I'm back from a packing plant that builds and runs its own carton-handling stations. They want a belt-driven linear axis, bought bare: no motor, reducer or cables. They stock 400 W servos (1.27 N·m at 3,000 rpm) with 5:1 and 10:1 reducers. They'd take about 300 a year, mid-priced. Their own fitters do the repairs, so wearing parts should be ordinary bought items where possible. Belt tension and guide play must be resettable with the axis in its frame.

What it has to do:
- Working stroke 200 mm, with at least 15 mm of overrun at each end. Other strokes may follow and shouldn't need new tooling.
- Payload 35 kg horizontally, or 55 kg at 0.3 g through the 10:1 reducer. At rest the moving side takes 3,000 N down or 1,700 N sideways, at the middle of its top face. On a wall, it holds 17 kg standing 400 mm off the table.
- 610 N rated thrust before losses and 650 mm/s, both at 10:1. Belt pull up to 1,000 N. Mechanically good for 2 m/s. Repeatability ±0.1 mm.
- At most 750 mm long, 165 wide and 190 high, and 11 kg, all without the drive.
- 0 to 40 °C, in carton dust.
- Survives running into its end while homing: 40 kg at 0.3 m/s.

What it has to fit:
- Both ends bolt between posts, with four M6 on a 69 mm square. Posts and guards then hide the ends, so nothing there may turn or need regular attention. A cable chain already runs to the moving side.
- The reducer bracket goes on either side: 47 mm spigot, four M6 on a 42 mm square. One side meets a size 14 jaw coupling, 30 mm across. The other needs a 14 mm shaft, 35 mm long, with a 5 mm key.
- Tool plate: four M8 on 104 x 67 mm, two 5 mm dowels.
- Sensors clamp with M5 square nuts.

**Design reasoning**

**Where the drive goes**

The hidden ends decide the layout. The usual belt axis has a pulley head at each end and a motor beside one of them. That keeps the motor still and lets the carriage be short, but it puts two shafts with their bearings behind the posts. So I turn it round. An open belt lies along the rail, clamped at both ends, and the driven pulley rides on the carriage and climbs along it. The ends hold only clamps. The price is a motor that travels, and the cable chain is already there for it.

The pulley follows from the customer's servo. At 10:1 it turns at 300 rpm, and 650 mm/s then needs 130 mm a turn: 26 teeth of 5 mm pitch. The pitch radius is 20.7 mm, so 610 N asks 12.6 N·m, and the servo gives 12.7. The belt's 1,000 N is about 20 N·m, where the amplifier must be limited.

The tool plate could sit on top of the drive box, which would shorten the carriage, or beside it. On top, a sideways load stands 80 mm higher, and the roller studs below can't take that. So the box, 135 mm long, and the table lie one behind the other on a carriage 324 mm long. The rail is then 604 mm: half of it, less half the carriage, a 10 mm cap and a 10 mm bumper, leaves 302 − 162 − 20 = 120 mm each way.

**Four wheels on two round shafts**

Profile rails with recirculating balls are stiffer, but they dislike carton dust and their play can't be reset. I take four sealed, grooved track rollers on two hardened 10 mm shafts in the rail's sides. The rollers are bought, and two of them sit on eccentric studs that take up the play.

With 3,000 N down at the carriage's middle, each roller carries 750 N along its axis. The groove touches at 30°, so about 1,300 N goes across it (750/tan 30°). The sideways load is harder: 1,700 N at 34 mm above the shafts is 58 N·m. Over the 55 mm between shafts and two rollers a side, that is 525 N a roller, lifting one side, with 910 N across. The same two rollers also take the 1,700 N itself, 850 N each. At the stud's seat this makes 525 × 20.65 + 1,760 × 9.95, or 28 N·m. The wall load comes to about 27 N·m in the same way. A motor and reducer of some 4.5 kg, 150 mm out from the rail's middle, bring the 28 to 31. On the wall, 10 kg of carriage and motor, 84 mm above the shafts, bring the 27 to 30. An M6 stud screw at 10 N·m would clamp with about 8.3 kN (10/(0.2 × 0.006)), and the lift would take 0.5 kN of that away. The 22 mm washer would then open at 7.8 × (11² + 6²)/44, or about 28 N·m, and a joint without margin won't do where a load can come down on someone. So the studs hang on M8 screws at 25 N·m, which clamp with 15.6 kN (25/(0.2 × 0.008)). Their 17.8 mm flanges press on the carriage with about 100 MPa. Even if only the washer's 16.5 mm nose bears, and 0.7 kN lifts, the joint opens at 14.9 × (8.25² + 6²)/33, or about 47 N·m, half as much again as the loads. The same 1,700 N at the tool plate's middle, 79.5 mm along, would make about 35 with the motor and leave it shut. With the plate on the box the 28 would become 75 and open it. The M8 thread needs an 11 mm shank on the stud, which leaves the eccentrics 0.35 mm each way.

The rail is 6063 aluminium, 60 mm square and hollow. Resting freely on its ends, it would see 3,000 × (302 − 70.5)²/604 = 266 N·m. On a section that I estimate at 650,000 mm⁴, that is about 12 MPa. Extrusion suits rail and carriage: the nut slots and screw ports come with the section, and another stroke is another saw cut. The shafts lie in milled seats whose lips are rolled shut on them. The end blocks shut the rail's slots, so the M5 nuts go in through a gap in the lips at mid-length.

**Bending the belt round the pulley**

The belt is 25 mm wide, urethane with steel cords. It passes under an idler, over the pulley and under a second idler, with 180° of wrap, so 13 teeth share the pull. The idlers bend the belt backwards. The high-flex cords allow 40 mm there, and 40 mm is what the box has room for.

Tensioning at the end clamps would again be behind the posts. Instead the idlers' axles lie in oval slides and M5 screws push them toward the pulley. From 39 to 43.2 mm off the pulley's axis they take up 8.5 mm of belt, more than one tooth. At 1,000 N each screw takes 500 N. The axle, 7.95 mm of 42CrMo4, sees 500 × (23 − 9.5) = 6.8 N·m from the screws and 2.8 N·m from the slides, together about 150 MPa.

The pulley is bought, with zero-backlash grooves, pressed and keyed on a C45 shaft. At 20 N·m its key presses with 2,000/(2.5 × 14) = 57 MPa. The coupling hub is screwed to the shaft's end, which needs a journal wide enough for three M4 screws. That gives a 6906 bearing (30 x 47 x 9) on that side. The far one is a 6204 (20 x 47 x 14), so the pulley slides on from there. Both fit one 47 mm bore, which is also the reducer's spigot seat. The pulley's 44 mm flanges pass through it, so the whole set goes in from the far side. A wave washer takes up the end play with 90 N. On the far face the spigot may enter only 6 mm before the circlip.

The box is milled from 6061 billet. Nearly every face needs machining, so a casting would save little at 300 a year. Eight M5 screws and two dowels hold it.

At each end seven belt teeth lie in a steel clip, whose tenon passes the pull to the block: 1,000/(2 × 25.4) = 20 MPa. The clamp plate stands 0.6 mm clear of the block, so its four M4 screws press the belt itself, with about 5 kN at 1 N·m each.

**Dust and the end of travel**

Moulded caps close the carriage's ends. Each holds two oiled felts, pressed on the shafts by small springs, and two urethane bumpers. The homing knock is ½ × 40 × 0.3² = 1.8 J. Two bumpers meet it, with 5 mm to give before a screw head touches: 360 N on average. A runaway at working speed is for the customer's limit sensors.

**Putting it together, and getting back in**

The studs go into the carriage from below and their screws from above, before the box, whose edges cover two of the flanges by 0.8 mm; these can still be loosened. The box is bolted on and the carriage turned over, idlers and axles go in, and the doubled belt is pushed between the idlers. The pulley set then enters through the belt's loop. The carriage slides on the rail, the eccentrics are set and locked, and caps, end blocks, clips and clamp plates follow.

In the frame, tension is set at the box's end faces. The inner pair of screws needs a key in the 40 mm between box and first table holes. For guide play, the fitter takes the tool plate off if it covers the stud screws, loosens those and the lock screws (through a 3 mm hole in the cap), and turns the hexagons that stand about 5 mm below the skirt. The axis carries no cables of its own.

**Against the note**

- Stroke: met, 240 mm between bumpers, so 20 mm spare each end.
- Other strokes: met; only rail, shafts and belt change length.
- Size: met at 674 x 147 x 170 mm, of 750 x 165 x 190.
- Mass: met. Adding up the pieces gives an estimated 9.6 kg of the 11, to be weighed; my rating of 8.8 kg is too low and must be corrected.
- Payload: the drive is enough. 55 kg plus some 10 kg of carriage and motor at 0.3 g needs 190 N, against about 550 N after losses. Roller life is to be tested.
- 3,000 N down: to be tested, once the roller loads, here and sideways, are checked against the maker's static rating.
- 1,700 N sideways: by calculation the stud joint stays shut, with 31 N·m of its 47, motor included; to be tested first.
- Wall load: by calculation the stud joint stays shut here too, with 30 N·m of its 47, carriage and motor included; to be tested before release.
- Thrust and 650 mm/s: met by the pulley's size. The coupling's hard spider lasts at 16 N·m and takes 32 at most.
- 1,000 N of belt pull: by calculation the clips' seats (20 MPa of some 240), the axles (150 of at least 650, quenched and tempered) and the keys (57, and 71 on the 14 mm shaft, of about 300) hold it. The belt's pretension comes on top for clips and axles, and must be fixed and added. The hub's three M4 clamp with 11 kN at 3 N·m each; at a friction of 0.15 that carries 17 of the 20 N·m, so the dowel's share must be worked out too. Then to be tested.
- 2 m/s: to be tested. It means 920 rpm at the pulley, more than their servos give at 3,000 rpm through 5:1.
- Repeatability, temperature, dust and the homing knock: to be tested. Belt and rail are uncovered.
- Hidden ends, and resetting in the frame: met, with the tool plate off where it is in the way.
- Posts, reducer, coupling, shaft, tool plate and sensor nuts: met, at the sizes given. The post screws pass through plain holes, so heads or nuts lie on the inner side, and the upper two stand in the way of the bumpers' edges. They must be button heads, 3.3 mm high, which leaves over 16 mm of overrun; nuts, some 5 mm high, would leave under 15.
- Bought wearing parts: met for belt, pulley, rollers and bearings. Felts and bumpers are ours, and worn shafts mean a new rail, since they are rolled into it. Would the plant keep these as spares from us?
- Price: not costed; to be worked out for 300 a year before release.

The worst trade-off for their fitters is a new belt: the axis leaves the frame and the carriage leaves the rail. Whether the plant can work that way is still to be asked.

design.py (build123d, millimetres) builds the pieces and their assembly, and ends with product, the parts list, where each made piece names the folder of its shop programs. Its other words: bodies: what moves as one, the first standing still; joins: how the copies of a body hold; joints: a tree, each at 0 in the pose drawn; flexible: thin and springy; stops: copies that meet at the end of a range; couples: gears, screws, belts and cables; order: each copy with the way it comes from, and how far; show: about six seconds of the product at work; stands: false if it is held, hung or bolted down; mounted: what a wall, door or bench holds; carries: the load of its use; yearly: how many are made in a year; spec: the ratings, loads, sizes and flows of such a product; tools: tool points with their payload; tolerances: datums, sizes and fits that matter, by piece. Part 1 of 2:

FILE: design.py
"""Belt-driven linear axis, size 60, with the omega drive on its carriage. Sold bare: the buyer fits reducer and motor."""
import functools
import math

from build123d import *


SIDES = (-1, 1)
ON_BASE = (Align.CENTER, Align.CENTER, Align.MIN)
FROM_TOP = (Align.CENTER, Align.CENTER, Align.MAX)
LEAD = 0.5  # lead-in chamfer of bores and shaft ends
DRAFT = 0.75  # degrees, on mouldings
DIE_R = 0.4  # least corner radius of an extrusion
SLIP, SLOT_RUN = 0.05, 1  # over a dowel, in the piece that slips onto it; its second dowel stands in a slot that is so much longer
REAM = 0.15  # left by the drill for the reamer
JIG_POINT, JIG_SPARE = 118, 0.1  # in a drill jig: the drill's point, and its depth past the reamer's
CLEAR = {4: 4.5, 5: 5.5, 6: 6.6}  # ISO 273 clearance holes
PITCH = {4: 0.7, 5: 0.8, 6: 1, 8: 1.25}  # ISO 261 coarse threads

# Nut slots: opening, lip, inside width, inside height, depth, chamfer of the mouth
SLOT_TABLE = (8.1, 3, 13.6, 7, 12.5, 1)  # M8 square nut, DIN 557
SLOT_SKIRT = (5.2, 2.5, 8.4, 4.5, 8, 0)  # M5 square nut, DIN 557
SLOT_RAIL = (5.2, 3, 9, 5, 10, 0)  # M5 square nut, DIN 557
SLOT_FOOT = (6.2, 3, 10.5, 5.5, 9.5, 0)  # M6 square nut, DIN 557

# Rail
STROKE = 200
RAIL_L = STROKE + 404
RAIL = 60
RAIL_CHAMFER = 1.5
CHANNEL_TOP, CHANNEL_FLOOR, CHANNEL_DEPTH = 28, 24, 3
VOID_R, VOID_SQUARE, VOID_NOTCH = 21, 34, 2
RAIL_SCREWS, RAIL_THREAD = 48, 18  # square of the four M6 ports, and their depth
RAIL_SLOT_DROP = 15
NUT_ENTRY, NUT_ENTRY_R = 12, 2.2  # the blocks shut the slots' ends, so the nuts go in through a gap in the lips, under the carriage
SHAFT_D, SHAFT_Y, SHAFT_RISE = 10, 27.5, 15
SHAFT_GRIP = 0.04  # in the seat, whose lips are rolled down on the shaft
SHAFT_L, SHAFT_LEAD = RAIL_L - 0.6, 1.5  # the lead-in lifts the wipers
RAIL_PIN_D, RAIL_PIN_L, RAIL_PIN_Y, RAIL_PIN_DROP = 4, 12, 16.5, 22.5
RAIL_PIN_DEPTH = RAIL_PIN_L / 2 + 1

# End block, its cap and the belt clamp
BLOCK, BLOCK_T, BLOCK_CHAMFER = 82, 35, 1
AXIS_Z = BLOCK / 2
BLOCK_BORE = 47
BLOCK_HOLES, BLOCK_SINK = 69, 8  # square of the four M6 clearance holes, and their chamfered mouths
BLOCK_CBORE, BLOCK_CBORE_DEPTH, BLOCK_SCREW_L = 11, 17, 30  # depth and length
FOOT_SLOTS = 30
PLUG_D, PLUG_GAP, PLUG_T, PLUG_PANEL, PLUG_PANEL_DEPTH = 58, 0.5, 2.5, 40, 0.5
PLUG_L, PLUG_WALL, PLUG_GRIP, PLUG_LAND = 9, 1.5, 0.3, 4  # spigot
PLUG_BEAD, PLUG_GROOVE_D, PLUG_GROOVE_W = 48, 48.4, 4  # its bead snaps into a groove of the bore
CLAMP_W, CLAMP_T, CLAMP_CHAMFER = 46, 9, 1.5
CLAMP_SCREWS = (20, 33)
CLAMP_CBORE, CLAMP_CBORE_DEPTH, CLAMP_SCREW_L, CLAMP_THREAD = 7.5, 5.5, 10, 7  # depths and length
CLAMP_GAP = 0.6
CLIP_L, CLIP_W, CLIP_T, CLIP_R, CLIP_GROOVES = 33.3, 25.4, 3.5, 3.5, 7
CLIP_FLARE, CLIP_BITE = 0.4, 0.1  # of its ribs' edges, and how far the ribs sink into the belt
TENON_W, TENON_H = 10, 2  # under the clip; it takes the belt's pull into the block
PLAY = 0.2  # of pieces that lie in a pocket

# Belt: HTD 5M, ISO 13050. Tooth forms: depth, radius of the crown, radius at the land
BELT_PITCH, BELT_W, BELT_T = 5, 25, 3.8
BELT_BACK, BELT_LAND = 1.17, 0.57  # from the cords to the back, and to the land between the teeth
BELT_TOOTH, FLANK_ANGLE = (2.06, 1.49, 0.43), 6
GROOVE_DEPTH, GROOVE_R, GROOVE_TIP_R = 2.16, 1.5, 0.48  # 0.02 clear of each flank
BELT_Z = 76  # its back, along the rail
CLAMP_Z = BELT_Z - AXIS_Z
CLAMP_SEAT = CLAMP_Z - CLAMP_GAP
CLIP_SEAT = CLAMP_Z - BELT_BACK - BELT_LAND + CLIP_BITE - CLIP_T
BELT_WAY = CLAMP_Z - BELT_T - PLAY

# Carriage; depths count down from the table
CARRIAGE_X = -2.5
TABLE_Z = 90
CARRIAGE_L, CARRIAGE_W, CARRIAGE_H = 324, 144, 47
CARRIAGE_CHAMFER, CARRIAGE_R = 2, 3
TABLE_SLOTS, SKIRT_SLOT_DROP = 99, 14
DECK, SHELF, SKIRT_Y, SKIRT_WALL = 18, 25.5, 38, 3
TUNNEL_W, TUNNEL_ROOF = 28, 11
GUSSET_VOID = [(60, -22), (65, -22), (60, -16.7)]  # clear of the stud screws' counterbores and the roller washers
TABLE_X, TABLE_HOLES = 79.5, (104, 67)
TABLE_PIN_D, TABLE_PIN_DEPTH = 5, 8  # 5 H7
SPARE_PIN_X = -6.5
SHAFT_DROP = TABLE_Z - AXIS_Z - SHAFT_RISE

# Track rollers LFR5201-10 for a 10 mm shaft, and their studs
ROLLER_BORE, ROLLER_D, ROLLER_W, ROLLER_RING, ROLLER_REACH = 12, 35, 15.9, 17, 20.65
ROLLER_GROOVE_R, ROLLER_CONTACT = 5.4, 30  # gothic arch
ROLLER_PRELOAD = 0.01
STUD_X, STUD_Y = 141, SHAFT_Y + ROLLER_REACH
ROLLER_POCKET = 38
WASHER_D, WASHER_T, WASHER_NOSE, WASHER_STEP = 22, 2, 16.5, 0.5
ROLLER_SEAT = SHAFT_DROP - ROLLER_W / 2 - WASHER_T
STUD_BORE, STUD_CBORE, STUD_CBORE_DEPTH = 11, 18.2, 16.5
STUD_AF, STUD_HEAD, STUD_PLAY, STUD_LEAD = 17, 4, 0.02, 0.1
ECCENTRIC, ECCENTRIC_HEAD = 0.35, 10  # the shank stays within the journal, so that the roller slips over it; its hexagon stands below the skirt, for an open spanner
STUD_JOURNAL, STUD_L = 17.5, 25  # heights above the head
STUD_THREAD, STUD_SCREW_L = 13.5, 12  # M8, tightened to 25 N m
STUD_FLANGE, STUD_FLANGE_T = 17.8, 1.5  # of that screw, ISO 7380-2
LOCK_DROP, LOCK_ENTRY = 20.3, 7.5
LOCK_D, LOCK_L, LOCK_PITCH, LOCK_KEY, LOCK_SOCKET = 4, 8, 0.7, 2, 2.5
LOCK_TIP, LOCK_OUT, LOCK_IN = 1.9, 0.9, 1  # brass, so that it leaves no burr on the stud

# End caps, wipers and bumpers
CAP_T, CAP_WALL, CAP_RIB = 10, 2.5, 1.5
CAP_CORE_R, CAP_FLOOR_R, CAP_SHUT_OFF = 1, 0.7, 3.5  # corners of its pockets, and degrees of the wipers' windows
CAP_GAP, CAP_SHAFT_R = 1, 5.6
CAP_BELT_W, CAP_BELT_DROP = 28, 12
KEY_HOLE, OIL_HOLE, OIL_Y = 3, 2, 38.5  # for the lock screw's key, and for oiling the felt
WIPER_T, WIPER_TONGUE, WIPER_H, WIPER_SQUEEZE = 6, 8.6, 12, 0.1
WIPER_NOSE, WIPER_SHOULDER, WIPER_BACK = 31, 34.3, 42  # from the rail's middle; off the rail the felt comes 0.8 forward
SPRING_D, SPRING_WIRE, SPRING_L, SPRING_FREE, SPRING_COILS = 5, 0.4, 10, 14, 7
COVER_T, COVER_END, COVER_H, COVER_SEAT = 1, 60, 15.4, 1.1
COVER_SCREW_Y, COVER_SCREW_D, COVER_SCREW_L, COVER_HOLE, COVER_PILOT, COVER_BOSS = 56, 2.9, 6.5, 3.2, 2.4, 6
BUMPER_Y, BUMPER_DROP = 25.5, 11.5
BUMPER_D, BUMPER_BORE, BUMPER_L, BUMPER_FLOOR = 12.5, 8, 10, 2.5
BUSH_D, BUSH_BORE, BUSH_L, BUSH_FLANGE, BUSH_FLANGE_T = 5.8, 4.2, 12, 7.8, 0.8
BUMPER_SCREW_L, BUMPER_THREAD = 20, 9

# Drive box; heights count up from its underside
BOX_X = -80
BOX_L, BOX_W, BOX_H, BOX_CHAMFER = 135, 80, 80, 0.8
POCKET_L, POCKET_W, POCKET_H, POCKET_R = 129, 30, 77.5, 8.5  # the belt's loop, laid against its roof, clears the cross bore
WINDOW_R, WINDOW_H = 5.5, 22  # its corners beside the idlers and on through the carriage
BOX_SCREWS_X = (-55, -30, 30, 55)
BOX_CBORE, BOX_CBORE_DEPTH, BOX_SCREW_L = 10, 22, 70  # the counterbores end above the widest point of the circlip grooves
BOX_PIN_X, BOX_PIN_L = 10, 14  # off the middle, so that the box fits one way round
PULLEY_H = 50
DRIVE_BORE, DRIVE_SQUARE, DRIVE_THREAD = 47, 42, 10  # reducer face: 47 H7, four M6
OVAL_X, OVAL_L, OVAL_W, IDLER_H = 43, 16, 8.1, 6
TENSION_Y, TENSION_L = 23, 16  # length
RING_T, RING_GROOVE_D, RING_GROOVE_W = 1.75, 49.5, 1.85  # DIN 472 47

# Pulley, its shaft and bearings, and the coupling half
TEETH = 26
PITCH_R = TEETH * BELT_PITCH / (2 * math.pi)
PULLEY_R, PULLEY_W, FLANGE_D, FLANGE_T = PITCH_R - BELT_LAND, 26, 44, 1
PULLEY_END = PULLEY_W / 2 + FLANGE_T
SEAT_D, PULLEY_GRIP = 20, 0.03  # H7 on p6
NEAR_BEARING, FAR_BEARING = (30, DRIVE_BORE, 9), (SEAT_D, DRIVE_BORE, 14)  # 6906 and 6204
JOURNAL_D, COLLAR_D = NEAR_BEARING[0], 34
SHIM_D, SHIM_T, BACKING_BORE = 28, 1, 37  # DIN 988 20 x 28 beside the pulley, and 37 x 47 behind the wave washer
WAVE_D, WAVE_BORE, WAVE_T, WAVE_H = 46.6, 39.2, 0.6, 2.2  # 3.9 high when free; it takes up the end play with 90 N
BEARING_Y = PULLEY_END + SHIM_T
JOURNAL_END, SEAT_END = BEARING_Y + NEAR_BEARING[2], BEARING_Y + FAR_BEARING[2]
RING_Y = {-1: JOURNAL_END, 1: SEAT_END + WAVE_H + SHIM_T}
NECK_D, NECK_END = 19, 39
STUB_D, STUB_END = 14, BOX_W / 2 + 35  # 14 h7
STUB_KEY, PULLEY_KEY = (5, 25, 3, -59), (6, 20, 3.5, 0)  # DIN 6885 A: width, length, depth in the shaft, place along it
KEY_ANGLE, KEY_GRIP, KEYWAY_RISE = -90, 0.03, 2.8  # the shaft's keyways are P9; depth in the pulley
# The hub is half of a size 14 curved-jaw coupling: 30 across, 13 between the hubs, for the 64 Shore D spider (16 N m lasting, 32 at most)
HUB_D, HUB_T, HUB_BORE, HUB_PILOT, HUB_PILOT_L, HUB_PLAY = 30, 3.5, 10, 13, 3, 0.02
JAWS, JAW_L, JAW_ROOT, JAW_ARC, JAW_HOLLOW, JAW_ANGLE = 3, 11.5, 7.5, 34, 0.3, -54
HUB_CIRCLE, HUB_CBORE, HUB_CBORE_DEPTH = 20, 8, 2.2
HUB_SCREW_L, HUB_THREAD = 6, 6  # M4, tightened to 3 N m
HUB_PIN_D, HUB_PIN_L, HUB_PIN_IN_HUB = 3, 10, 4

# Idlers
IDLER_D, IDLER_W, IDLER_RIB_BORE = 2 * (TABLE_Z + IDLER_H - BELT_Z), 27, 24  # 40, the least for the back of a belt with high-flex cords
IDLER_X = 41.8  # with the belt tight; from 39 to 43.2 the two idlers take up 8.5 of belt, more than a tooth and its stretch
IDLER_BEARING, IDLER_GRIP = (12, 28, 8), 0.014  # 6001, and its interference in the drum
SLEEVE_L, SLEEVE_BORE, SLEEVE_FLANGE, SLEEVE_PLAY = POCKET_W / 2 - PLAY, 8, 16, 0.02
SLEEVE_SEAT = IDLER_W / 2 + 0.1
AXLE_D, AXLE_L, AXLE_NECK, AXLE_NECK_W = 7.95, 70, 6.6, 5.4

# The belt's way, about the pulley's axis
DRIVE_X = CARRIAGE_X + BOX_X
IDLER_DROP = PULLEY_H - IDLER_H
IDLER_PITCH_R = IDLER_D / 2 + BELT_BACK
IDLER_SPAN = math.hypot(IDLER_X, IDLER_DROP)
BELT_CLIMB = math.sqrt(IDLER_SPAN**2 - (PITCH_R + IDLER_PITCH_R) ** 2)
BELT_WRAP = math.atan2(IDLER_DROP, IDLER_X) + math.atan2(PITCH_R + IDLER_PITCH_R, BELT_CLIMB)  # round each idler
BELT_RISE = (PITCH_R + IDLER_PITCH_R) * BELT_WRAP + BELT_CLIMB  # from the pulley's crown to the rail
CLAMP_X = (RAIL_L + BLOCK_T) / 2
TO_CLAMP = {side: BELT_RISE + CLAMP_X - side * DRIVE_X - IDLER_X for side in SIDES}
BELT_TEETH = round(sum(TO_CLAMP.values()) / BELT_PITCH)  # between the clamps' middles
LAID_PITCH = sum(TO_CLAMP.values()) / BELT_TEETH
PULLEY_TURN = -math.degrees((-TO_CLAMP[-1] % LAID_PITCH) / PITCH_R)  # so that its grooves meet the belt's teeth
TRAVEL = RAIL_L / 2 - CARRIAGE_L / 2 - CAP_T - BUMPER_L  # each way, to the bumpers
TRAVEL_ENDS = [end * TRAVEL - CARRIAGE_X for end in SIDES]
FEED = TEETH * BELT_PITCH / 360  # mm a degree of the pulley


def grid(along, across):
    return [(i * along / 2, j * across / 2) for i in SIDES for j in SIDES]


def polar(r, degrees):
    return r * math.cos(math.radians(degrees)), r * math.sin(math.radians(degrees))


def mirrored(half):
    """A closed outline from its half on +x."""
    return [*half, *[(-x, y) for x, y in reversed(half) if x]]


def outline(points, radius=0):
    with BuildSketch(mode=Mode.PRIVATE) as shape:
        with BuildLine():
            Polyline(points, close=True)
        make_face()
        if radius:
            fillet(shape.vertices(), radius)
    face = shape.sketch_local.face()
    return Sketch([face if face.normal_at().Z > 0 else -face])


def nut_slot(opening, lip, inside, height, depth, mouth):
    """A nut slot that opens toward +y at the origin."""
    entry = [(opening / 2 + mouth, 1), (opening / 2 + mouth, 0), (opening / 2, -mouth)] if mouth else [(opening / 2, 1)]
    return outline(mirrored([*entry, (opening / 2, -lip), (inside / 2, -lip), (inside / 2, -lip - height), (opening / 2, -lip - height), (opening / 2, -depth)]))


def sharp(sketch):
    """The corners of a sketch that aren't round yet."""
    def ways(v):
        return [e % (0 if (e @ 0 - Vector(v)).length < 1e-4 else 1) for e in sketch.edges() if not e.is_closed and min((e @ k - Vector(v)).length for k in (0, 1)) < 1e-4]
    return [v for v in sketch.vertices() if len(w := ways(v)) == 2 and w[0].cross(w[1]).length > 0.3]


def half_section(points):
    """The half section (r, z) of a round piece."""
    return Plane.XZ * outline(points)


def blind_hole(d, depth, drill=None, drilled=None, point=140):
    """The room of a tapped or reamed hole that goes down from z = 0, over its drilled hole."""
    drill = drill or d - PITCH[d]
    drilled = drilled or depth + 2 * PITCH[d]
    with BuildPart(mode=Mode.PRIVATE) as room:
        revolve(half_section([(0, 0), (d / 2, 0), (d / 2, -depth), (drill / 2, -depth), (drill / 2, -drilled), (0, -drilled - drill / 2 / math.tan(math.radians(point / 2)))]), Axis.Z)
    return room.part


def pin_hole(d, depth, point=140, spare=1):
    """The room of a reamed dowel hole with its lead-in."""
    with BuildPart(mode=Mode.PRIVATE) as room:
        add(blind_hole(d, depth, d - REAM, depth + spare, point))
        Cone(d / 2, d / 2 + 0.3, 0.3, align=FROM_TOP)
    return room.part


def pin_slot(d, depth):
    """The room of a milled slot along x for a dowel, with its lead-in."""
    with BuildPart(mode=Mode.PRIVATE) as room:
        with BuildSketch():
            SlotOverall(d + SLOT_RUN, d)
        extrude(amount=-depth)
        with BuildSketch():
            SlotOverall(d + SLOT_RUN + 0.6, d + 0.6)
        extrude(amount=-0.3, taper=45)
    return room.part


def drafted(shape, height, angle=DRAFT, tip=0):
    """A prism on the sketch that narrows upward by the angle; tip rounds its upper edges."""
    with BuildPart(mode=Mode.PRIVATE) as prism:
        extrude(shape, height, dir=(0, 0, 1))
        draft([face for face in prism.faces() if abs(face.normal_at().Z) < 0.5], Plane.XY, angle)
        if tip:
            fillet(prism.faces().sort_by(Axis.Z)[-1].edges(), tip)
    return prism.part


def facing(at, normal):
    return Plane(origin=at, z_dir=normal).location


# ---------------------------------------------------------------- rail and its ends

def rail_section():
    half, corner = RAIL / 2, VOID_SQUARE / 2
    with BuildSketch() as section:
        Rectangle(RAIL, RAIL)
        chamfer(section.vertices(), RAIL_CHAMFER)
        channel = outline(mirrored([(CHANNEL_TOP / 2, half), (CHANNEL_FLOOR / 2, half - CHANNEL_DEPTH)]))
        add([channel, Rot(Z=180) * channel], mode=Mode.SUBTRACT)
        Circle(VOID_R, mode=Mode.SUBTRACT)
        Rectangle(2 * corner, 2 * corner, mode=Mode.SUBTRACT)
        add(outline(mirrored([(0, VOID_R + VOID_NOTCH), (VOID_R + VOID_NOTCH, 0), (0, -VOID_R - VOID_NOTCH)])) & Rectangle(RAIL, 4 * VOID_NOTCH, mode=Mode.PRIVATE), mode=Mode.SUBTRACT)
        for side in SIDES:
            with Locations((side * SHAFT_Y, SHAFT_RISE)):
                Circle((SHAFT_D - SHAFT_GRIP) / 2, mode=Mode.SUBTRACT)
            add(Pos(side * half, -RAIL_SLOT_DROP) * Rot(Z=-90 * side) * nut_slot(*SLOT_RAIL), mode=Mode.SUBTRACT)
        fillet(sharp(section.sketch), DIE_R)
        with Locations(grid(RAIL_SCREWS, RAIL_SCREWS)):
            Circle((6 - PITCH[6]) / 2, mode=Mode.SUBTRACT)
    return section.sketch


def rail_from(section):
    with BuildPart() as rail:
        extrude(Plane.YZ * section, RAIL_L / 2, both=True)
        for end in SIDES:
            with Locations([facing((end * RAIL_L / 2, y, z), (end, 0, 0)) for y, z in grid(RAIL_SCREWS, RAIL_SCREWS)]):
                Cylinder(3, RAIL_THREAD, align=FROM_TOP, mode=Mode.SUBTRACT)
            with Locations([facing((end * RAIL_L / 2, side * RAIL_PIN_Y, -RAIL_PIN_DROP), (end, 0, 0)) for side in SIDES]):
                add(pin_hole(RAIL_PIN_D, RAIL_PIN_DEPTH, JIG_POINT, JIG_SPARE), mode=Mode.SUBTRACT)
        for side in SIDES:
            with BuildSketch(Plane((0, side * RAIL / 2, -RAIL_SLOT_DROP), (1, 0, 0), (0, side, 0))):
                RectangleRounded(NUT_ENTRY, SLOT_RAIL[2], NUT_ENTRY_R)
            extrude(amount=-SLOT_RAIL[1] - 1, mode=Mode.SUBTRACT)
    return rail.part


def make_rail():
    """The shafts are laid into open, milled seats, whose lips are then rolled down on them."""
    return rail_from(rail_section())


def make_guide_shaft():
    with BuildPart() as shaft:
        Cylinder(SHAFT_D / 2, SHAFT_L)
        chamfer(shaft.edges().filter_by(GeomType.CIRCLE), SHAFT_LEAD)
    return shaft.part


def make_end_block():
    """The rail meets it at x = 0, on the x axis."""
    half, outer = BLOCK / 2, Plane.YZ.offset(BLOCK_T)
    with BuildPart() as block:
        with BuildSketch(Plane.YZ) as section:
            Rectangle(BLOCK, BLOCK)
            chamfer(section.vertices(), BLOCK_CHAMFER)
            for side in SIDES:
                add(Pos(side * half, -RAIL_SLOT_DROP) * Rot(Z=-90 * side) * nut_slot(*SLOT_RAIL), mode=Mode.SUBTRACT)
                add(Pos(side * FOOT_SLOTS / 2, -half) * Rot(Z=180) * nut_slot(*SLOT_FOOT), mode=Mode.SUBTRACT)
            for floor, width in ((CLAMP_SEAT, CLAMP_W + 2 * PLAY), (BELT_WAY, CLIP_W + PLAY)):
                with Locations((0, floor)):
                    Rectangle(width, half, align=(Align.CENTER, Align.MIN), mode=Mode.SUBTRACT)
            with Locations(grid(BLOCK_HOLES, BLOCK_HOLES) + grid(RAIL_SCREWS, RAIL_SCREWS)):
                Circle(CLEAR[6] / 2, mode=Mode.SUBTRACT)
        extrude(amount=BLOCK_T)
        with Locations(outer):
            CounterBoreHole(BLOCK_BORE / 2, PLUG_D / 2, PLUG_T)
            with Locations((0, 0, -PLUG_T)):
                Cone(BLOCK_BORE / 2, BLOCK_BORE / 2 + LEAD, LEAD, align=FROM_TOP, mode=Mode.SUBTRACT)
            with Locations((0, 0, -PLUG_T - PLUG_LAND)):
                Cylinder(PLUG_GROOVE_D / 2, PLUG_GROOVE_W, align=FROM_TOP, mode=Mode.SUBTRACT)
            with Locations(grid(RAIL_SCREWS, RAIL_SCREWS)):
                Cylinder(BLOCK_CBORE / 2, BLOCK_CBORE_DEPTH, align=FROM_TOP, mode=Mode.SUBTRACT)
        with Locations([facing((x, y, z), (way, 0, 0)) for x, way in ((0, -1), (BLOCK_T, 1)) for y, z in grid(BLOCK_HOLES, BLOCK_HOLES)]):
            Cone(0, BLOCK_SINK / 2, BLOCK_SINK / 2, align=FROM_TOP, mode=Mode.SUBTRACT)
        with BuildSketch(Plane.XY.offset(CLIP_SEAT)):
            RectangleRounded(2 * (CLIP_L + PLAY), CLIP_W + PLAY, CLIP_R)
        extrude(amount=CLIP_T, mode=Mode.SUBTRACT)
        with BuildSketch(Plane.XY.offset(CLIP_SEAT - TENON_H - PLAY)):
            with Locations((BLOCK_T / 2, 0)):
                RectangleRounded(TENON_W + PLAY, CLIP_W + 2 * CLIP_R + 4 * PLAY, CLIP_R)
        extrude(amount=CLAMP_T, mode=Mode.SUBTRACT)
        with Locations([(BLOCK_T / 2 + x, y, CLAMP_SEAT) for x, y in grid(*CLAMP_SCREWS)]):
            add(blind_hole(4, CLAMP_THREAD, drilled=CLAMP_THREAD + 1.6 * PITCH[4]), mode=Mode.SUBTRACT)
        for side, room in zip(SIDES, (pin_hole, pin_slot)):
            with Locations(Plane((0, side * RAIL_PIN_Y, -RAIL_PIN_DROP), (0, 1, 0), (-1, 0, 0))):
                add(room(RAIL_PIN_D + SLIP, RAIL_PIN_DEPTH), mode=Mode.SUBTRACT)
    return block.part


def make_block_cap():
    """Its flange lies on z = 0, the spigot points down."""
    rim, spigot, slope = PLUG_D / 2 - PLUG_GAP, (BLOCK_BORE + PLUG_GRIP) / 2, math.tan(math.radians(DRAFT))
    inside, panel = spigot - PLUG_WALL, PLUG_T - PLUG_PANEL_DEPTH
    with BuildPart() as cap:
        revolve(half_section([
            (0, panel), (PLUG_PANEL / 2 - 0.3, panel), (PLUG_PANEL / 2, PLUG_T), (rim - 0.4, PLUG_T), (rim - 0.1, PLUG_T - 0.3), (rim, 0),
            (spigot, 0), (spigot, -PLUG_LAND), (PLUG_BEAD / 2, -PLUG_LAND - 0.5), (PLUG_BEAD / 2, -PLUG_LAND - 1.5),
            (spigot - 0.5, -PLUG_L), (inside + PLUG_L * slope, -PLUG_L), (inside, 0), (0, 0)]), Axis.Z)
        fillet(cap.edges().filter_by(GeomType.CIRCLE).filter_by_position(Axis.Z, 0, 0).sort_by(SortBy.RADIUS)[0], 1)
    return cap.part


def clip_grooves():
    return [BLOCK_T / 2 + (k - CLIP_GROOVES // 2) * BELT_PITCH for k in range(CLIP_GROOVES)]


def make_belt_clip():
    """Its inner end lies on x = 0, level with the block's inner face; its seat on z = 0."""
    mouth = GROOVE_R + CLIP_FLARE
    with BuildPart() as clip:
        with BuildSketch() as plan:
            Rectangle(CLIP_L, CLIP_W, align=(Align.MIN, Align.CENTER))
            fillet(plan.vertices().group_by(Axis.X)[-1], CLIP_R)
        extrude(amount=CLIP_T)
        with Locations((BLOCK_T / 2, 0, 0)):
            Box(TENON_W, CLIP_W, TENON_H, align=FROM_TOP)
        with BuildSketch(Plane.XZ):
            with Locations([(x, CLIP_T) for x in clip_grooves()]):
                SlotOverall(2 * GROOVE_DEPTH, 2 * GROOVE_R, rotation=90)
                add(outline([(-mouth, 0), (0, -mouth), (mouth, 0)]))
        extrude(amount=CLIP_W, both=True, mode=Mode.SUBTRACT)
    return clip.part


def make_clamp_plate():
    with BuildPart() as plate:
        Box(BLOCK_T, CLAMP_W, CLAMP_T, align=ON_BASE)
        chamfer(plate.edges().filter_by(Axis.X).group_by(Axis.Z)[-1], CLAMP_CHAMFER)
        with Locations([(x, y, CLAMP_T) for x, y in grid(*CLAMP_SCREWS)]):
            CounterBoreHole(CLEAR[4] / 2, CLAMP_CBORE / 2, CLAMP_CBORE_DEPTH)
    return plate.part


def belt_point(s, h=0):
    """The point s along the cords from the pulley's crown, and h toward the belt's back."""
    side, s = math.copysign(1, s), abs(s)
    if s <= PITCH_R * BELT_WRAP:  # on the pulley
        return side * (PITCH_R + h) * math.sin(s / PITCH_R), (PITCH_R + h) * math.cos(s / PITCH_R)
    s -= PITCH_R * BELT_WRAP
    if s <= BELT_CLIMB:  # down to the idler
        return side * ((PITCH_R + h) * math.sin(BELT_WRAP) + s * math.cos(BELT_WRAP)), (PITCH_R + h) * math.cos(BELT_WRAP) - s * math.sin(BELT_WRAP)
    left = BELT_WRAP - (s - BELT_CLIMB) / IDLER_PITCH_R
    if left >= 0:  # under the idler
        return side * (IDLER_X - (IDLER_PITCH_R - h) * math.sin(left)), -IDLER_DROP - (IDLER_PITCH_R - h) * math.cos(left)
    return side * (IDLER_X - left * IDLER_PITCH_R), -IDLER_DROP - IDLER_PITCH_R + h


def tooth_edges(s, depth, crown, root):
    """The outline of a belt's tooth or a pulley's groove at s, from land to land. It keeps its width where the belt bends."""
    lean, centre = math.radians(FLANK_ANGLE), depth - crown
    foot, turn = (crown + root + (centre - root) * math.sin(lean)) / math.cos(lean), math.pi / 2 - lean
    half = [*[(foot - root * math.sin(k * turn / 2), root - root * math.cos(k * turn / 2)) for k in range(3)], (crown * math.cos(lean), centre + crown * math.sin(lean))]
    points = []
    for u, v in [*[(-u, v) for u, v in half], (0, depth), *reversed(half)]:
        h = -BELT_LAND - v
        stretch = math.dist(belt_point(s - crown, h), belt_point(s + crown, h)) / (2 * crown)
        points.append(belt_point(s + u / stretch, h))
    return [Edge.make_three_point_arc(*points[:3]), Edge.make_line(*points[2:4]), Edge.make_three_point_arc(*points[3:6]),
            Edge.make_line(*points[5:7]), Edge.make_three_point_arc(*points[6:])]


@functools.cache
def belt_section():
    """One open length, from clamp to clamp over the pulley, whose axis is z."""
    spare = CLIP_GROOVES // 2
    first, last = -TO_CLAMP[-1] - (spare + 0.5) * LAID_PITCH, TO_CLAMP[1] + (spare + 0.5) * LAID_PITCH
    on_pulley, on_idler = PITCH_R * BELT_WRAP, PITCH_R * BELT_WRAP + BELT_CLIMB
    edges, start = [], belt_point(first, -BELT_LAND)
    for k in range(-spare, BELT_TEETH + spare + 1):
        tooth = tooth_edges(k * LAID_PITCH - TO_CLAMP[-1], *BELT_TOOTH)
        edges += [Edge.make_line(start, tooth[0] @ 0), *tooth]
        start = tooth[-1] @ 1
    with BuildLine() as back:
        Polyline(start, belt_point(last, -BELT_LAND), belt_point(last, BELT_BACK), belt_point(BELT_RISE, BELT_BACK))
        Polyline(belt_point(first, -BELT_LAND), belt_point(first, BELT_BACK), belt_point(-BELT_RISE, BELT_BACK))
        for side in SIDES:
            ThreePointArc(*[belt_point(side * s, BELT_BACK) for s in (BELT_RISE, (BELT_RISE + on_idler) / 2, on_idler)])
            Line(*[belt_point(side * s, BELT_BACK) for s in (on_idler, on_pulley)])
        ThreePointArc(*[belt_point(s, BELT_BACK) for s in (-on_pulley, 0, on_pulley)])
    return Face(Wire(edges + back.edges()))


def belt_stretch(keep, which=0):
    """The belt is one length. It is drawn parted on the level of its back, since its tails stand still while its omega travels with the box"""
    with BuildPart() as belt:
        extrude(belt_section(), BELT_W / 2, both=True)
        split(bisect_by=Plane((0, BELT_Z - TABLE_Z - PULLEY_H, 0), z_dir=(0, 1, 0)), keep=keep)
    return belt.solids().sort_by(Axis.X)[which]


def make_belt_omega():
    return belt_stretch(Keep.TOP)


def make_belt_near_tail():
    return belt_stretch(Keep.BOTTOM, 0)


def make_belt_far_tail():
    return belt_stretch(Keep.BOTTOM, -1)


# ---------------------------------------------------------------- carriage

def carriage_outline():
    """What body and end caps share: the outside and its four nut slots. The table lies on y = 0."""
    with BuildSketch() as shape:
        Rectangle(CARRIAGE_W, CARRIAGE_H, align=(Align.CENTER, Align.MAX))
        chamfer(shape.vertices().group_by(Axis.Y)[-1], CARRIAGE_CHAMFER)
        fillet(shape.vertices().group_by(Axis.Y)[0], CARRIAGE_R)
        for side in SIDES:
            add(Pos(side * TABLE_SLOTS / 2, 0) * nut_slot(*SLOT_TABLE), mode=Mode.SUBTRACT)
            add(Pos(side * CARRIAGE_W / 2, -SKIRT_SLOT_DROP) * Rot(Z=-90 * side) * nut_slot(*SLOT_SKIRT), mode=Mode.SUBTRACT)
    return shape.sketch


def carriage_section():
    outside = carriage_outline()
    with BuildSketch() as section:
        add(outside)
        add(outline(mirrored([(TUNNEL_W / 2, -TUNNEL_ROOF), (TUNNEL_W / 2, -DECK), (SKIRT_Y, -DECK), (SKIRT_Y, -CARRIAGE_H)])), mode=Mode.SUBTRACT)
        fillet(sharp(section.sketch), DIE_R)
        for side in SIDES:
            inner, outer, floor = side * (SKIRT_Y + SKIRT_WALL), side * (CARRIAGE_W / 2 - SKIRT_WALL), SKIRT_WALL - CARRIAGE_H
            add(outline([(inner, -SHELF), (outer, -SHELF), (outer, floor), (inner, floor)], 2), mode=Mode.SUBTRACT)
            add(outline([(side * y, z) for y, z in GUSSET_VOID], 1), mode=Mode.SUBTRACT)
    return section.sketch


def make_carriage():
    """The origin is the middle of its top face."""
    section, rows = carriage_section(), [side * TABLE_HOLES[1] / 2 for side in SIDES]
    with BuildPart() as carriage:
        extrude(Plane.YZ * section, CARRIAGE_L / 2, both=True)
        with BuildSketch():
            with Locations((BOX_X, 0)):
                RectangleRounded(POCKET_L, POCKET_W, WINDOW_R)
            with Locations([(TABLE_X + x, y) for x, y in grid(*TABLE_HOLES)]):
                Circle(8 / 2)
            with Locations([(BOX_X + x, y) for x in BOX_SCREWS_X for y in rows]):
                Circle(5 / 2)
        extrude(amount=-DECK, mode=Mode.SUBTRACT)
        with Locations([(x, y) for x in (BOX_X + BOX_PIN_X, SPARE_PIN_X, TABLE_X) for y in rows]):
            add(pin_hole(TABLE_PIN_D, TABLE_PIN_DEPTH), mode=Mode.SUBTRACT)
        for end, side in grid(2, 2):
            with Locations((end * STUD_X, side * STUD_Y)):
                CounterBoreHole(STUD_BORE / 2, STUD_CBORE / 2, STUD_CBORE_DEPTH, ROLLER_SEAT)
                with Locations((0, 0, -ROLLER_SEAT)):
                    Cylinder(ROLLER_POCKET / 2, CARRIAGE_H, align=FROM_TOP, mode=Mode.SUBTRACT)
                    Cone(STUD_BORE / 2 + LEAD, STUD_BORE / 2, LEAD, align=ON_BASE, mode=Mode.SUBTRACT)
            with Locations(facing((end * CARRIAGE_L / 2, side * STUD_Y, -LOCK_DROP), (end, 0, 0))):
                CounterBoreHole(4 / 2, CLEAR[4] / 2, LOCK_ENTRY, CARRIAGE_L / 2 - STUD_X)
            with Locations(facing((end * CARRIAGE_L / 2, side * BUMPER_Y, -BUMPER_DROP), (end, 0, 0))):
                add(blind_hole(4, BUMPER_THREAD, point=JIG_POINT), mode=Mode.SUBTRACT)
    return carriage.part


def stud(offset, head):
    """The washer face of its head lies on z = 0; a screw from above draws it up into the carriage."""
    journal, shank = (ROLLER_BORE - STUD_PLAY) / 2, (STUD_BORE - STUD_PLAY) / 2
    with BuildPart() as part:
        with BuildSketch(Plane.XY.offset(-WASHER_STEP)):
            RegularPolygon(STUD_AF / 2, 6, major_radius=False)
        extrude(amount=-head)
        revolve(half_section([(0, -WASHER_STEP), (WASHER_NOSE / 2, -WASHER_STEP), (WASHER_NOSE / 2, 0), (journal, 0),
                              (journal, STUD_JOURNAL - STUD_LEAD), (journal - STUD_LEAD, STUD_JOURNAL), (0, STUD_JOURNAL)]), Axis.Z)
        with Locations((offset, 0, STUD_L)):
            Cylinder(shank, STUD_L - STUD_JOURNAL, align=FROM_TOP)
        chamfer(part.edges().group_by(Axis.Z)[-1], LEAD)
        with Locations((offset, 0, STUD_L)):
            add(blind_hole(8, STUD_THREAD), mode=Mode.SUBTRACT)
    return part.part


def make_fixed_stud():
    return stud(0, STUD_HEAD)


def make_eccentric_stud():
    """Turned by its hexagon until the play is gone, then held by the screw above and the lock screw."""
    return stud(ECCENTRIC, ECCENTRIC_HEAD)


def make_roller_washer():
    """Its nose bears on the roller's inner ring only."""
    bore = (ROLLER_BORE + 0.1) / 2
    with BuildPart() as washer:
        revolve(half_section([(bore, 0.3), (bore + 0.3, 0), (WASHER_NOSE / 2, 0), (WASHER_NOSE / 2, WASHER_STEP), (WASHER_D / 2, WASHER_STEP), (WASHER_D / 2, WASHER_T), (bore, WASHER_T)]), Axis.Z)
    return washer.part


def make_track_roller():
    """The grooved outer ring with its seals; the groove's middle lies on z = 0."""
    offset = ROLLER_GROOVE_R - SHAFT_D / 2 + ROLLER_PRELOAD
    with BuildPart() as roller:
        with BuildSketch(Plane.XZ) as section:
            with Locations(((ROLLER_D + ROLLER_RING + 0.2) / 4, 0)):
                Rectangle((ROLLER_D - ROLLER_RING - 0.2) / 2, ROLLER_W)
            chamfer(section.vertices().group_by(Axis.X)[-1], LEAD)
            flanks = [Pos(Vector(ROLLER_REACH, 0) + Vector(polar(offset, side * ROLLER_CONTACT))) * Circle(ROLLER_GROOVE_R, mode=Mode.PRIVATE) for side in SIDES]
            add(flanks[0] & flanks[1], mode=Mode.SUBTRACT)
            with Locations([(0, side * ROLLER_W / 2) for side in SIDES]):
                Rectangle(ROLLER_D - 8, 2 * LEAD, mode=Mode.SUBTRACT)
        revolve(axis=Axis.Z)
    return roller.part


def wiper_outline(play=0):
    """The felt's T, with the shaft's axis on y = 0 and x counted from the rail's middle."""
    tongue, body = WIPER_TONGUE / 2 + play, WIPER_H / 2 + play
    return [(WIPER_NOSE, tongue), (WIPER_SHOULDER, tongue), (WIPER_SHOULDER, body), (WIPER_BACK, body), (WIPER_BACK, -body), (WIPER_SHOULDER, -body), (WIPER_SHOULDER, -tongue), (WIPER_NOSE, -tongue)]


def make_wiper():
    with BuildPart() as wiper:
        with BuildSketch():
            add(outline(wiper_outline()))
            with Locations((SHAFT_Y, 0)):
                Circle(SHAFT_D / 2 - WIPER_SQUEEZE, mode=Mode.SUBTRACT)
        extrude(amount=WIPER_T)
    return wiper.part


def make_wiper_spring():
    return ring(SPRING_D - 2 * SPRING_WIRE, SPRING_D, SPRING_L)


def cover_corners():
    inner = RAIL / 2 + CAP_GAP + CAP_WALL + PLAY
    return [(inner, COVER_H / 2), (COVER_END, COVER_H / 2), (COVER_END, -COVER_H / 2), (inner, -COVER_H / 2)]


def make_wiper_cover():
    """Screwed to the cap, it shuts felt and spring in."""
    with BuildPart() as cover:
        with BuildSketch():
            add(outline(cover_corners(), 1))
            with Locations((COVER_SCREW_Y, 0)):
                Circle(COVER_HOLE / 2, mode=Mode.SUBTRACT)
        extrude(amount=COVER_T)
    return cover.part


def end_cap_envelope():
    """The cap's outside; its back lies on z = 0."""
    notch, outside = RAIL / 2 + CAP_GAP, carriage_outline()
    with BuildSketch() as shape:
        add(outside)
        add(outline(mirrored([(CAP_BELT_W / 2, -CAP_BELT_DROP), (CAP_BELT_W / 2, -DECK), (notch, -DECK), (notch, -CARRIAGE_H)])), mode=Mode.SUBTRACT)
        with Locations([(side * SHAFT_Y, -SHAFT_DROP) for side in SIDES]):
            Circle(CAP_SHAFT_R, mode=Mode.SUBTRACT)
    return drafted(shape.sketch, CAP_T)


def wiper_windows():
    """Through the cap's inner walls, for the felts' tongues."""
    depth = CAP_T - CAP_WALL
    spread, inner, outer = WIPER_TONGUE / 2 + depth * math.tan(math.radians(CAP_SHUT_OFF)) + PLAY / 2, SHAFT_Y + 1, WIPER_SHOULDER
    return [drafted(outline([(side * x, j * spread - SHAFT_DROP) for x, j in ((inner, -1), (outer, -1), (outer, 1), (inner, 1))]), depth, CAP_SHUT_OFF) for side in SIDES]


def make_end_cap():
    """Cored from behind, with a housing for each wiper and its spring. The felts are oiled and the studs unlocked through its front."""
    w, depth, envelope = CAP_WALL, CAP_T - CAP_WALL, end_cap_envelope()
    notch, edge = RAIL / 2 + CAP_GAP + w, CARRIAGE_W / 2 - w
    boss = BUSH_D / 2 + CAP_RIB + PLAY
    slot_in, slot_out, slot_floor = (TABLE_SLOTS - SLOT_TABLE[2]) / 2 - w, (TABLE_SLOTS + SLOT_TABLE[2]) / 2 + w, -SLOT_TABLE[4] - w
    side_in, side_top, side_floor = edge - SLOT_SKIRT[4], SLOT_SKIRT[2] / 2 + w - SKIRT_SLOT_DROP, -SLOT_SKIRT[2] / 2 - w - SKIRT_SLOT_DROP
    bridge = mirrored([(BUMPER_Y - boss, -w), (BUMPER_Y - boss, w - DECK), (CAP_BELT_W / 2 + w, w - DECK), (CAP_BELT_W / 2 + w, w - CAP_BELT_DROP)])
    over_boss = [(BUMPER_Y + i * (boss - CAP_RIB), y) for i, y in ((-1, -w), (1, -w), (1, boss - BUMPER_DROP), (-1, boss - BUMPER_DROP))]
    wing = [(BUMPER_Y + boss, -w), (slot_in, -w), (slot_in, slot_floor + 1.6 * w), (slot_in + 1.6 * w, slot_floor), (slot_out - 1.6 * w, slot_floor), (slot_out, slot_floor + 1.6 * w),
            (slot_out, -w), (edge, -w), (edge, side_top), (side_in, side_top), (side_in, side_floor), (edge, side_floor), (edge, w - CARRIAGE_H),
            (notch, w - CARRIAGE_H), (notch, w - DECK), (BUMPER_Y + boss, w - DECK)]
    body, coil, seat = WIPER_H / 2 + PLAY, SPRING_D / 2 + PLAY, WIPER_BACK + SPRING_L
    way = [(notch, body), (WIPER_BACK + 1, body), (WIPER_BACK + 1, coil), (seat, coil)]
    housing = [(notch - 1, body + CAP_RIB), (WIPER_BACK + 1 + CAP_RIB, body + CAP_RIB), (WIPER_BACK + 1 + CAP_RIB, coil + CAP_RIB), (seat + CAP_RIB, coil + CAP_RIB)]
    with BuildPart() as cap:
        add(envelope)
        add(drafted(outline(bridge, CAP_CORE_R), depth, tip=CAP_FLOOR_R), mode=Mode.SUBTRACT)
        for side in SIDES:
            for pocket in (over_boss, wing):
                add(drafted(outline([(side * x, y) for x, y in pocket], CAP_CORE_R), depth, tip=CAP_FLOOR_R), mode=Mode.SUBTRACT)
            walls, room = ([(side * x, y - SHAFT_DROP) for x, y in half + [(x, -y) for x, y in reversed(half)]] for half in (housing, way))
            add(Pos(Z=COVER_SEAT) * drafted(outline(walls), depth - COVER_SEAT, -DRAFT))
            with Locations((side * COVER_SCREW_Y, -SHAFT_DROP, COVER_SEAT)):
                Cone(COVER_BOSS / 2, COVER_BOSS / 2 + 0.1, depth - COVER_SEAT, align=ON_BASE)
                Cone(COVER_PILOT / 2 + 0.05, COVER_PILOT / 2, depth - COVER_SEAT, align=ON_BASE, mode=Mode.SUBTRACT)
            add(drafted(outline(room), depth), mode=Mode.SUBTRACT)
            for at, hole in (((side * STUD_Y, -LOCK_DROP, depth), KEY_HOLE), ((side * OIL_Y, -SHAFT_DROP, depth), OIL_HOLE)):
                with Locations(at):
                    Cone(hole / 2 + 0.05, hole / 2, w, align=ON_BASE, mode=Mode.SUBTRACT)
            with Locations((side * BUMPER_Y, -BUMPER_DROP)):
                Cone(BUSH_D / 2 + 0.2, BUSH_D / 2 + 0.1, CAP_T, align=ON_BASE, mode=Mode.SUBTRACT)
        add(wiper_windows(), mode=Mode.SUBTRACT)
    return cap.part


def make_bumper():
    outer, inner, hole = BUMPER_D / 2, BUMPER_BORE / 2, BUSH_D / 2
    with BuildPart() as bumper:
        revolve(half_section([(hole, 0), (outer, 0), (outer - 0.1, BUMPER_L - LEAD), (outer - LEAD, BUMPER_L), (inner + 0.1, BUMPER_L), (inner, BUMPER_FLOOR), (hole, BUMPER_FLOOR)]), Axis.Z)
    return bumper.part


def make_bumper_bush():
    """The screw tightens on it; its flange squeezes the bumper's floor, which holds the cap to the body."""
    with BuildPart() as bush:
        revolve(half_section([(BUSH_BORE / 2, 0), (BUSH_D / 2 - 0.3, 0), (BUSH_D / 2, 0.3), (BUSH_D / 2, BUSH_L), (BUSH_FLANGE / 2, BUSH_L),
                              (BUSH_FLANGE / 2, BUSH_L + BUSH_FLANGE_T), (BUSH_BORE / 2, BUSH_L + BUSH_FLANGE_T)]), Axis.Z)
    return bush.part


# ---------------------------------------------------------------- drive

def make_drive_box():
    """The origin is the middle of its underside."""
    rows = [side * TABLE_HOLES[1] / 2 for side in SIDES]
    with BuildPart() as box:
        Box(BOX_L, BOX_W, BOX_H, align=ON_BASE)
        chamfer(box.edges().filter_by(Axis.Z), BOX_CHAMFER)
        with BuildSketch():
            RectangleRounded(POCKET_L, POCKET_W, POCKET_R)
        extrude(amount=POCKET_H, mode=Mode.SUBTRACT)
        with BuildSketch():
            RectangleRounded(POCKET_L, POCKET_W, WINDOW_R)
        extrude(amount=WINDOW_H, mode=Mode.SUBTRACT)
        with BuildSketch(Plane.XZ):
            with Locations((0, PULLEY_H)):
                Circle(DRIVE_BORE / 2)
            with Locations([(end * OVAL_X, IDLER_H) for end in SIDES]):
                SlotOverall(OVAL_L, OVAL_W)
        extrude(amount=BOX_W / 2, both=True, mode=Mode.SUBTRACT)
        for side in SIDES:
            with Locations(facing((0, side * (RING_Y[side] + RING_T - RING_GROOVE_W), PULLEY_H), (0, side, 0))):
                Cylinder(RING_GROOVE_D / 2, RING_GROOVE_W, align=ON_BASE, mode=Mode.SUBTRACT)
            with Locations(facing((0, side * BOX_W / 2, PULLEY_H), (0, side, 0))):
                Cone(DRIVE_BORE / 2, DRIVE_BORE / 2 + LEAD, LEAD, align=FROM_TOP, mode=Mode.SUBTRACT)
                with Locations(grid(DRIVE_SQUARE, DRIVE_SQUARE)):
                    add(blind_hole(6, DRIVE_THREAD), mode=Mode.SUBTRACT)
        with Locations([(x, y, BOX_H) for x in BOX_SCREWS_X for y in rows]):
            CounterBoreHole(CLEAR[5] / 2, BOX_CBORE / 2, BOX_CBORE_DEPTH)
        with Locations([facing((end * BOX_L / 2, side * TENSION_Y, IDLER_H), (end, 0, 0)) for end, side in grid(2, 2)]):
            Cylinder(5 / 2, BOX_L / 2 - OVAL_X, align=FROM_TOP, mode=Mode.SUBTRACT)
        for y, room in zip(rows, (pin_hole, pin_slot)):
            with Locations(Plane((BOX_PIN_X, y, 0), (0, 1, 0), (0, 0, -1))):
                add(room(TABLE_PIN_D + SLIP, TABLE_PIN_DEPTH), mode=Mode.SUBTRACT)
    return box.part


def hub_screws(turn=0):
    return [polar(HUB_CIRCLE / 2, turn + 360 / JAWS * (k + 0.5)) for k in range(JAWS)]


def keyway_floor(shaft, key):
    """The plane on which a key lies in the pulley shaft, with x along the shaft."""
    _, _, depth, along = key
    return Plane((*polar(shaft / 2 - depth, KEY_ANGLE), along), (0, 0, 1), (*polar(1, KEY_ANGLE), 0))


def make_pulley_shaft():
    """Journal for the coupling on +z, seats for pulley and far bearing, and the output stub."""
    journal, collar, tight, seat, neck, stub = (d / 2 for d in (JOURNAL_D, COLLAR_D, SEAT_D + PULLEY_GRIP, SEAT_D, NECK_D, STUB_D))
    with BuildPart() as shaft:
        revolve(half_section([
            (0, JOURNAL_END - HUB_PILOT_L - 1), (HUB_PILOT / 2, JOURNAL_END - HUB_PILOT_L - 1), (HUB_PILOT / 2, JOURNAL_END - 0.3), (HUB_PILOT / 2 + 0.3, JOURNAL_END),
            (journal - LEAD, JOURNAL_END), (journal, JOURNAL_END - LEAD), (journal, BEARING_Y), (collar, BEARING_Y), (collar, PULLEY_END), (tight, PULLEY_END),
            (tight, -PULLEY_END), (seat, -PULLEY_END), (seat, -SEAT_END), (neck, -SEAT_END - 2), (neck, LEAD - NECK_END), (neck - LEAD, -NECK_END),
            (stub + 1, -NECK_END), (stub, -NECK_END - 1), (stub, LEAD - STUB_END), (stub - LEAD, -STUB_END), (0, -STUB_END)]), Axis.Z)
        for d, key in ((STUB_D, STUB_KEY), (SEAT_D, PULLEY_KEY)):
            with BuildSketch(keyway_floor(d, key)):
                SlotOverall(key[1] + PLAY, key[0] - KEY_GRIP)
            extrude(amount=key[0], mode=Mode.SUBTRACT)
        with Locations([(x, y, JOURNAL_END) for x, y in hub_screws(JAW_ANGLE)]):
            add(blind_hole(4, HUB_THREAD), mode=Mode.SUBTRACT)
        with Locations((*polar(HUB_CIRCLE / 2, JAW_ANGLE), JOURNAL_END)):
            add(pin_hole(HUB_PIN_D, HUB_PIN_L - HUB_PIN_IN_HUB + 0.5), mode=Mode.SUBTRACT)
    return shaft.part


def jaw_flank(angle, side):
    """Root, middle and rim of a jaw's flank, hollow for the spider's crowned legs."""
    middle = (JAW_ROOT + HUB_D / 2) / 2
    return [polar(r, angle + side * (JAW_ARC / 2 - math.degrees(hollow / r))) for r, hollow in ((JAW_ROOT, 0), (middle, JAW_HOLLOW), (HUB_D / 2, 0))]


def make_coupling_hub():
    """Half of a curved-jaw coupling; its back lies on z = 0. The pilot alone centres it; the dowel clocks it in a radial slot under the jaw on +x."""
    pilot, top = (HUB_PILOT - HUB_PLAY) / 2, HUB_T + JAW_L
    with BuildSketch() as gap:
        with BuildLine():
            left, right = jaw_flank(0, 1), jaw_flank(360 / JAWS, -1)
            ThreePointArc(*left)
            Polyline(left[2], polar(HUB_D, JAW_ARC / 2), polar(HUB_D, 360 / JAWS - JAW_ARC / 2), right[2])
            ThreePointArc(*reversed(right))
            Polyline(right[0], polar(HUB_BORE / 4, 180 / JAWS), left[0])
        make_face()
    with BuildPart() as hub:
        revolve(half_section([(HUB_BORE / 2, -HUB_PILOT_L), (pilot - 0.3, -HUB_PILOT_L), (pilot, 0.3 - HUB_PILOT_L), (pilot, 0), (HUB_D / 2, 0),
                              (HUB_D / 2, top), (JAW_ROOT, top), (JAW_ROOT, HUB_T), (HUB_BORE / 2, HUB_T)]), Axis.Z)
        for k in range(JAWS):
            extrude(Pos(Z=HUB_T) * Rot(Z=360 / JAWS * k) * gap.sketch, JAW_L, dir=(0, 0, 1), mode=Mode.SUBTRACT)
        with Locations([(x, y, HUB_T) for x, y in hub_screws()]):
            CounterBoreHole(CLEAR[4] / 2, HUB_CBORE / 2, HUB_CBORE_DEPTH, HUB_T)
        with Locations(Plane((HUB_CIRCLE / 2, 0, 0), (1, 0, 0), (0, 0, -1))):
            add(pin_slot(HUB_PIN_D + HUB_PLAY, HUB_PIN_IN_HUB + 0.5), mode=Mode.SUBTRACT)
    return hub.part

def make_idler():
    half, rim, seat = IDLER_W / 2, IDLER_D / 2, (IDLER_BEARING[1] - IDLER_GRIP) / 2
    upper = [(IDLER_RIB_BORE / 2, half - IDLER_BEARING[2]), (seat, half - IDLER_BEARING[2]), (seat, half - LEAD), (seat + LEAD, half), (rim - LEAD, half), (rim, half - LEAD)]
    with BuildPart() as idler:
        revolve(half_section(upper + [(r, -z) for r, z in reversed(upper)]), Axis.Z)
    return idler.part


def make_idler_sleeve():
    """Two meet in the idler's middle; their flanges shut the bearings in between the pocket's walls."""
    bore, seat, rim = SLEEVE_BORE / 2, (IDLER_BEARING[0] - SLEEVE_PLAY) / 2, SLEEVE_FLANGE / 2
    with BuildPart() as sleeve:
        revolve(half_section([(bore, LEAD), (bore + LEAD, 0), (seat - LEAD, 0), (seat, LEAD), (seat, SLEEVE_SEAT), (rim, SLEEVE_SEAT),
                              (rim, SLEEVE_L), (bore + LEAD, SLEEVE_L), (bore, SLEEVE_L - LEAD)]), Axis.Z)
    return sleeve.part


def make_idler_axle():
    """The tension screws bear in its two necks, and so keep it in."""
    half, r, neck = AXLE_L / 2, AXLE_D / 2, AXLE_NECK / 2
    upper = [(0, half), (r - LEAD, half), (r, half - LEAD), (r, TENSION_Y + AXLE_NECK_W / 2), (neck, TENSION_Y + AXLE_NECK_W / 2), (neck, TENSION_Y - AXLE_NECK_W / 2), (r, TENSION_Y - AXLE_NECK_W / 2)]
    with BuildPart() as axle:
        revolve(half_section(upper + [(r, -z) for r, z in reversed(upper)]), Axis.Z)
    return axle.part


# ---------------------------------------------------------------- standard parts

def ring(bore, outside, width, edge=0):
    with BuildPart() as part:
        Cylinder(outside / 2, width, align=ON_BASE)
        Hole(bore / 2)
        if edge:
            chamfer(part.edges().filter_by(GeomType.CIRCLE), edge)
    return part.part


def bearing_inner(bore, outside, width):
    return ring(bore, bore + 0.3 * (outside - bore), width, 0.3)


def bearing_outer(bore, outside, width):
    """The outer ring with the seals, which lie a little below its faces."""
    with BuildPart() as part:
        add(ring(bore + 0.3 * (outside - bore) + 0.2, outside, width))
        chamfer(part.edges().filter_by(GeomType.CIRCLE).sort_by(SortBy.RADIUS)[-2:], 0.3)
        with Locations((0, 0, 0), (0, 0, width)):
            Cylinder(outside / 2 - 0.13 * (outside - bore), 0.8, mode=Mode.SUBTRACT)
    return part.part


def screw(d, length, head, key, socket):
    """head: its half section (r, z), from the shank to the top."""
    tip, top = 0.12 * d, head[-1][1]
    with BuildPart() as part:
        revolve(half_section([(0, -length), (d / 2 - tip, -length), (d / 2, tip - length), *head, (0, top)]), Axis.Z)
        with BuildSketch(Plane.XY.offset(top)):
            RegularPolygon(key / 2, 6, major_radius=False)
        extrude(amount=-socket, mode=Mode.SUBTRACT)
    return part.part


def cap_screw(d, length):
    r = {4: 7, 5: 8.5, 6: 10}[d] / 2  # ISO 4762
    return screw(d, length, [(d / 2, 0), (r, 0), (r, 0.9 * d), (0.9 * r, d)], d - 1, 0.55 * d)


def set_screw(d, length):
    return screw(d, length, [(d / 2, 0)], d / 2, d / 2)  # ISO 4026


def button_screw(d, length):
    r, h = {4: 7.6, 6: 10.5}[d] / 2, 0.55 * d  # ISO 7380
    return screw(d, length, [(d / 2, 0), (r, 0), (r, 0.15 * h), (0.9 * r, 0.45 * h), (0.68 * r, 0.8 * h), (0.45 * r, h)], {4: 2.5, 6: 4}[d], 0.35 * d)


def make_stud_screw():
    flange = [(4, 0), (STUD_FLANGE / 2, 0), (STUD_FLANGE / 2, 0.6 * STUD_FLANGE_T), (6.6, STUD_FLANGE_T)]  # ISO 7380-2 M8
    return screw(8, STUD_SCREW_L, [*flange, (5.6, 3.2), (3.7, 4.4)], 5, 2.8)


def make_cover_screw():
    r = COVER_SCREW_D / 2  # pan head, for plastics
    with BuildPart() as part:
        revolve(half_section([(0, -COVER_SCREW_L), (0.3, -COVER_SCREW_L), (r, 2.3 - COVER_SCREW_L), (r, 0), (2.75, 0), (2.75, 1.4), (1.8, 2.4), (0, 2.4)]), Axis.Z)
        with BuildSketch(Plane.XY.offset(2.4)):
            Rectangle(3, 0.7)
            Rectangle(0.7, 3)
        extrude(amount=-1.4, mode=Mode.SUBTRACT)
    return part.part


def make_lock_screw():
    up = (Align.CENTER, Align.CENTER, Align.MIN)
    with BuildPart() as screw:
        with Locations((0, 0, LOCK_OUT)):
            Cylinder(LOCK_D / 2, LOCK_L - LOCK_OUT, align=up)
        chamfer(screw.edges().filter_by(GeomType.CIRCLE), 0.6 * LOCK_PITCH)
        with Locations((0, 0, LOCK_OUT)):
            Cylinder(LOCK_TIP / 2, LOCK_IN, align=up, mode=Mode.SUBTRACT)
        with BuildSketch(Plane.XY.offset(LOCK_L)):
            RegularPolygon(LOCK_KEY / 2, 6, major_radius=False)
        extrude(amount=-LOCK_SOCKET, mode=Mode.SUBTRACT)
    return screw.part


def make_lock_tip():
    with BuildPart() as tip:
        Cylinder(LOCK_TIP / 2, LOCK_OUT + LOCK_IN, align=(Align.CENTER, Align.CENTER, Align.MIN))
        chamfer(tip.edges().sort_by(Axis.Z)[0], 0.08 * LOCK_TIP)
    return tip.part


def make_pulley():
    groove = tooth_edges(0, GROOVE_DEPTH, GROOVE_R, GROOVE_TIP_R)
    land = Edge.make_three_point_arc(groove[-1] @ 1, belt_point(BELT_PITCH / 2, -BELT_LAND), (groove[0] @ 0).rotate(Axis.Z, -360 / TEETH))
    with BuildPart() as pulley:
        with BuildSketch():
            with BuildLine():
                add([edge.rotate(Axis.Z, -360 / TEETH * k) for k in range(TEETH) for edge in (*groove, land)])
            make_face()
        extrude(amount=PULLEY_W / 2, both=True)
        for side in SIDES:
            flange = [(0, PULLEY_W / 2), (PULLEY_R + LEAD, PULLEY_W / 2), (FLANGE_D / 2, PULLEY_W / 2 + 0.3), (FLANGE_D / 2, PULLEY_END), (0, PULLEY_END)]
            revolve(half_section([(r, side * z) for r, z in flange]), Axis.Z)
        Hole(SEAT_D / 2)
        chamfer(pulley.edges().filter_by(GeomType.CIRCLE).filter_by(lambda edge: abs(edge.radius - SEAT_D / 2) < 0.01), LEAD)
        with Locations(Rot(Z=KEY_ANGLE)):
            Box(SEAT_D / 2 + KEYWAY_RISE, PULLEY_KEY[0], 2 * PULLEY_END, align=(Align.MIN, Align.CENTER, Align.CENTER), mode=Mode.SUBTRACT)
    return pulley.part


def make_wave_washer():
    """Three waves, at their working height."""
    wave, turns = (WAVE_H - WAVE_T) / 2, range(0, 360, 10)
    rims = [Edge.make_spline([(*polar(d / 2, a), wave + wave * math.cos(math.radians(3 * a))) for a in turns], periodic=True) for d in (WAVE_BORE, WAVE_D)]
    with BuildPart() as washer:
        extrude(Face.make_surface_from_curves(*rims), WAVE_T, dir=(0, 0, 1))
    return washer.part


def dowel(d, length):
    with BuildPart() as pin:  # ISO 2338
        Cylinder(d / 2, length, align=ON_BASE)
        chamfer(pin.edges().filter_by(GeomType.CIRCLE), d / 10)
    return pin.part


def parallel_key(width, length):
    with BuildPart() as key:
        with BuildSketch():
            SlotOverall(length, width)
        extrude(amount=width)
        chamfer(key.edges().group_by(Axis.Z)[0] + key.edges().group_by(Axis.Z)[-1], 0.3)
    return key.part
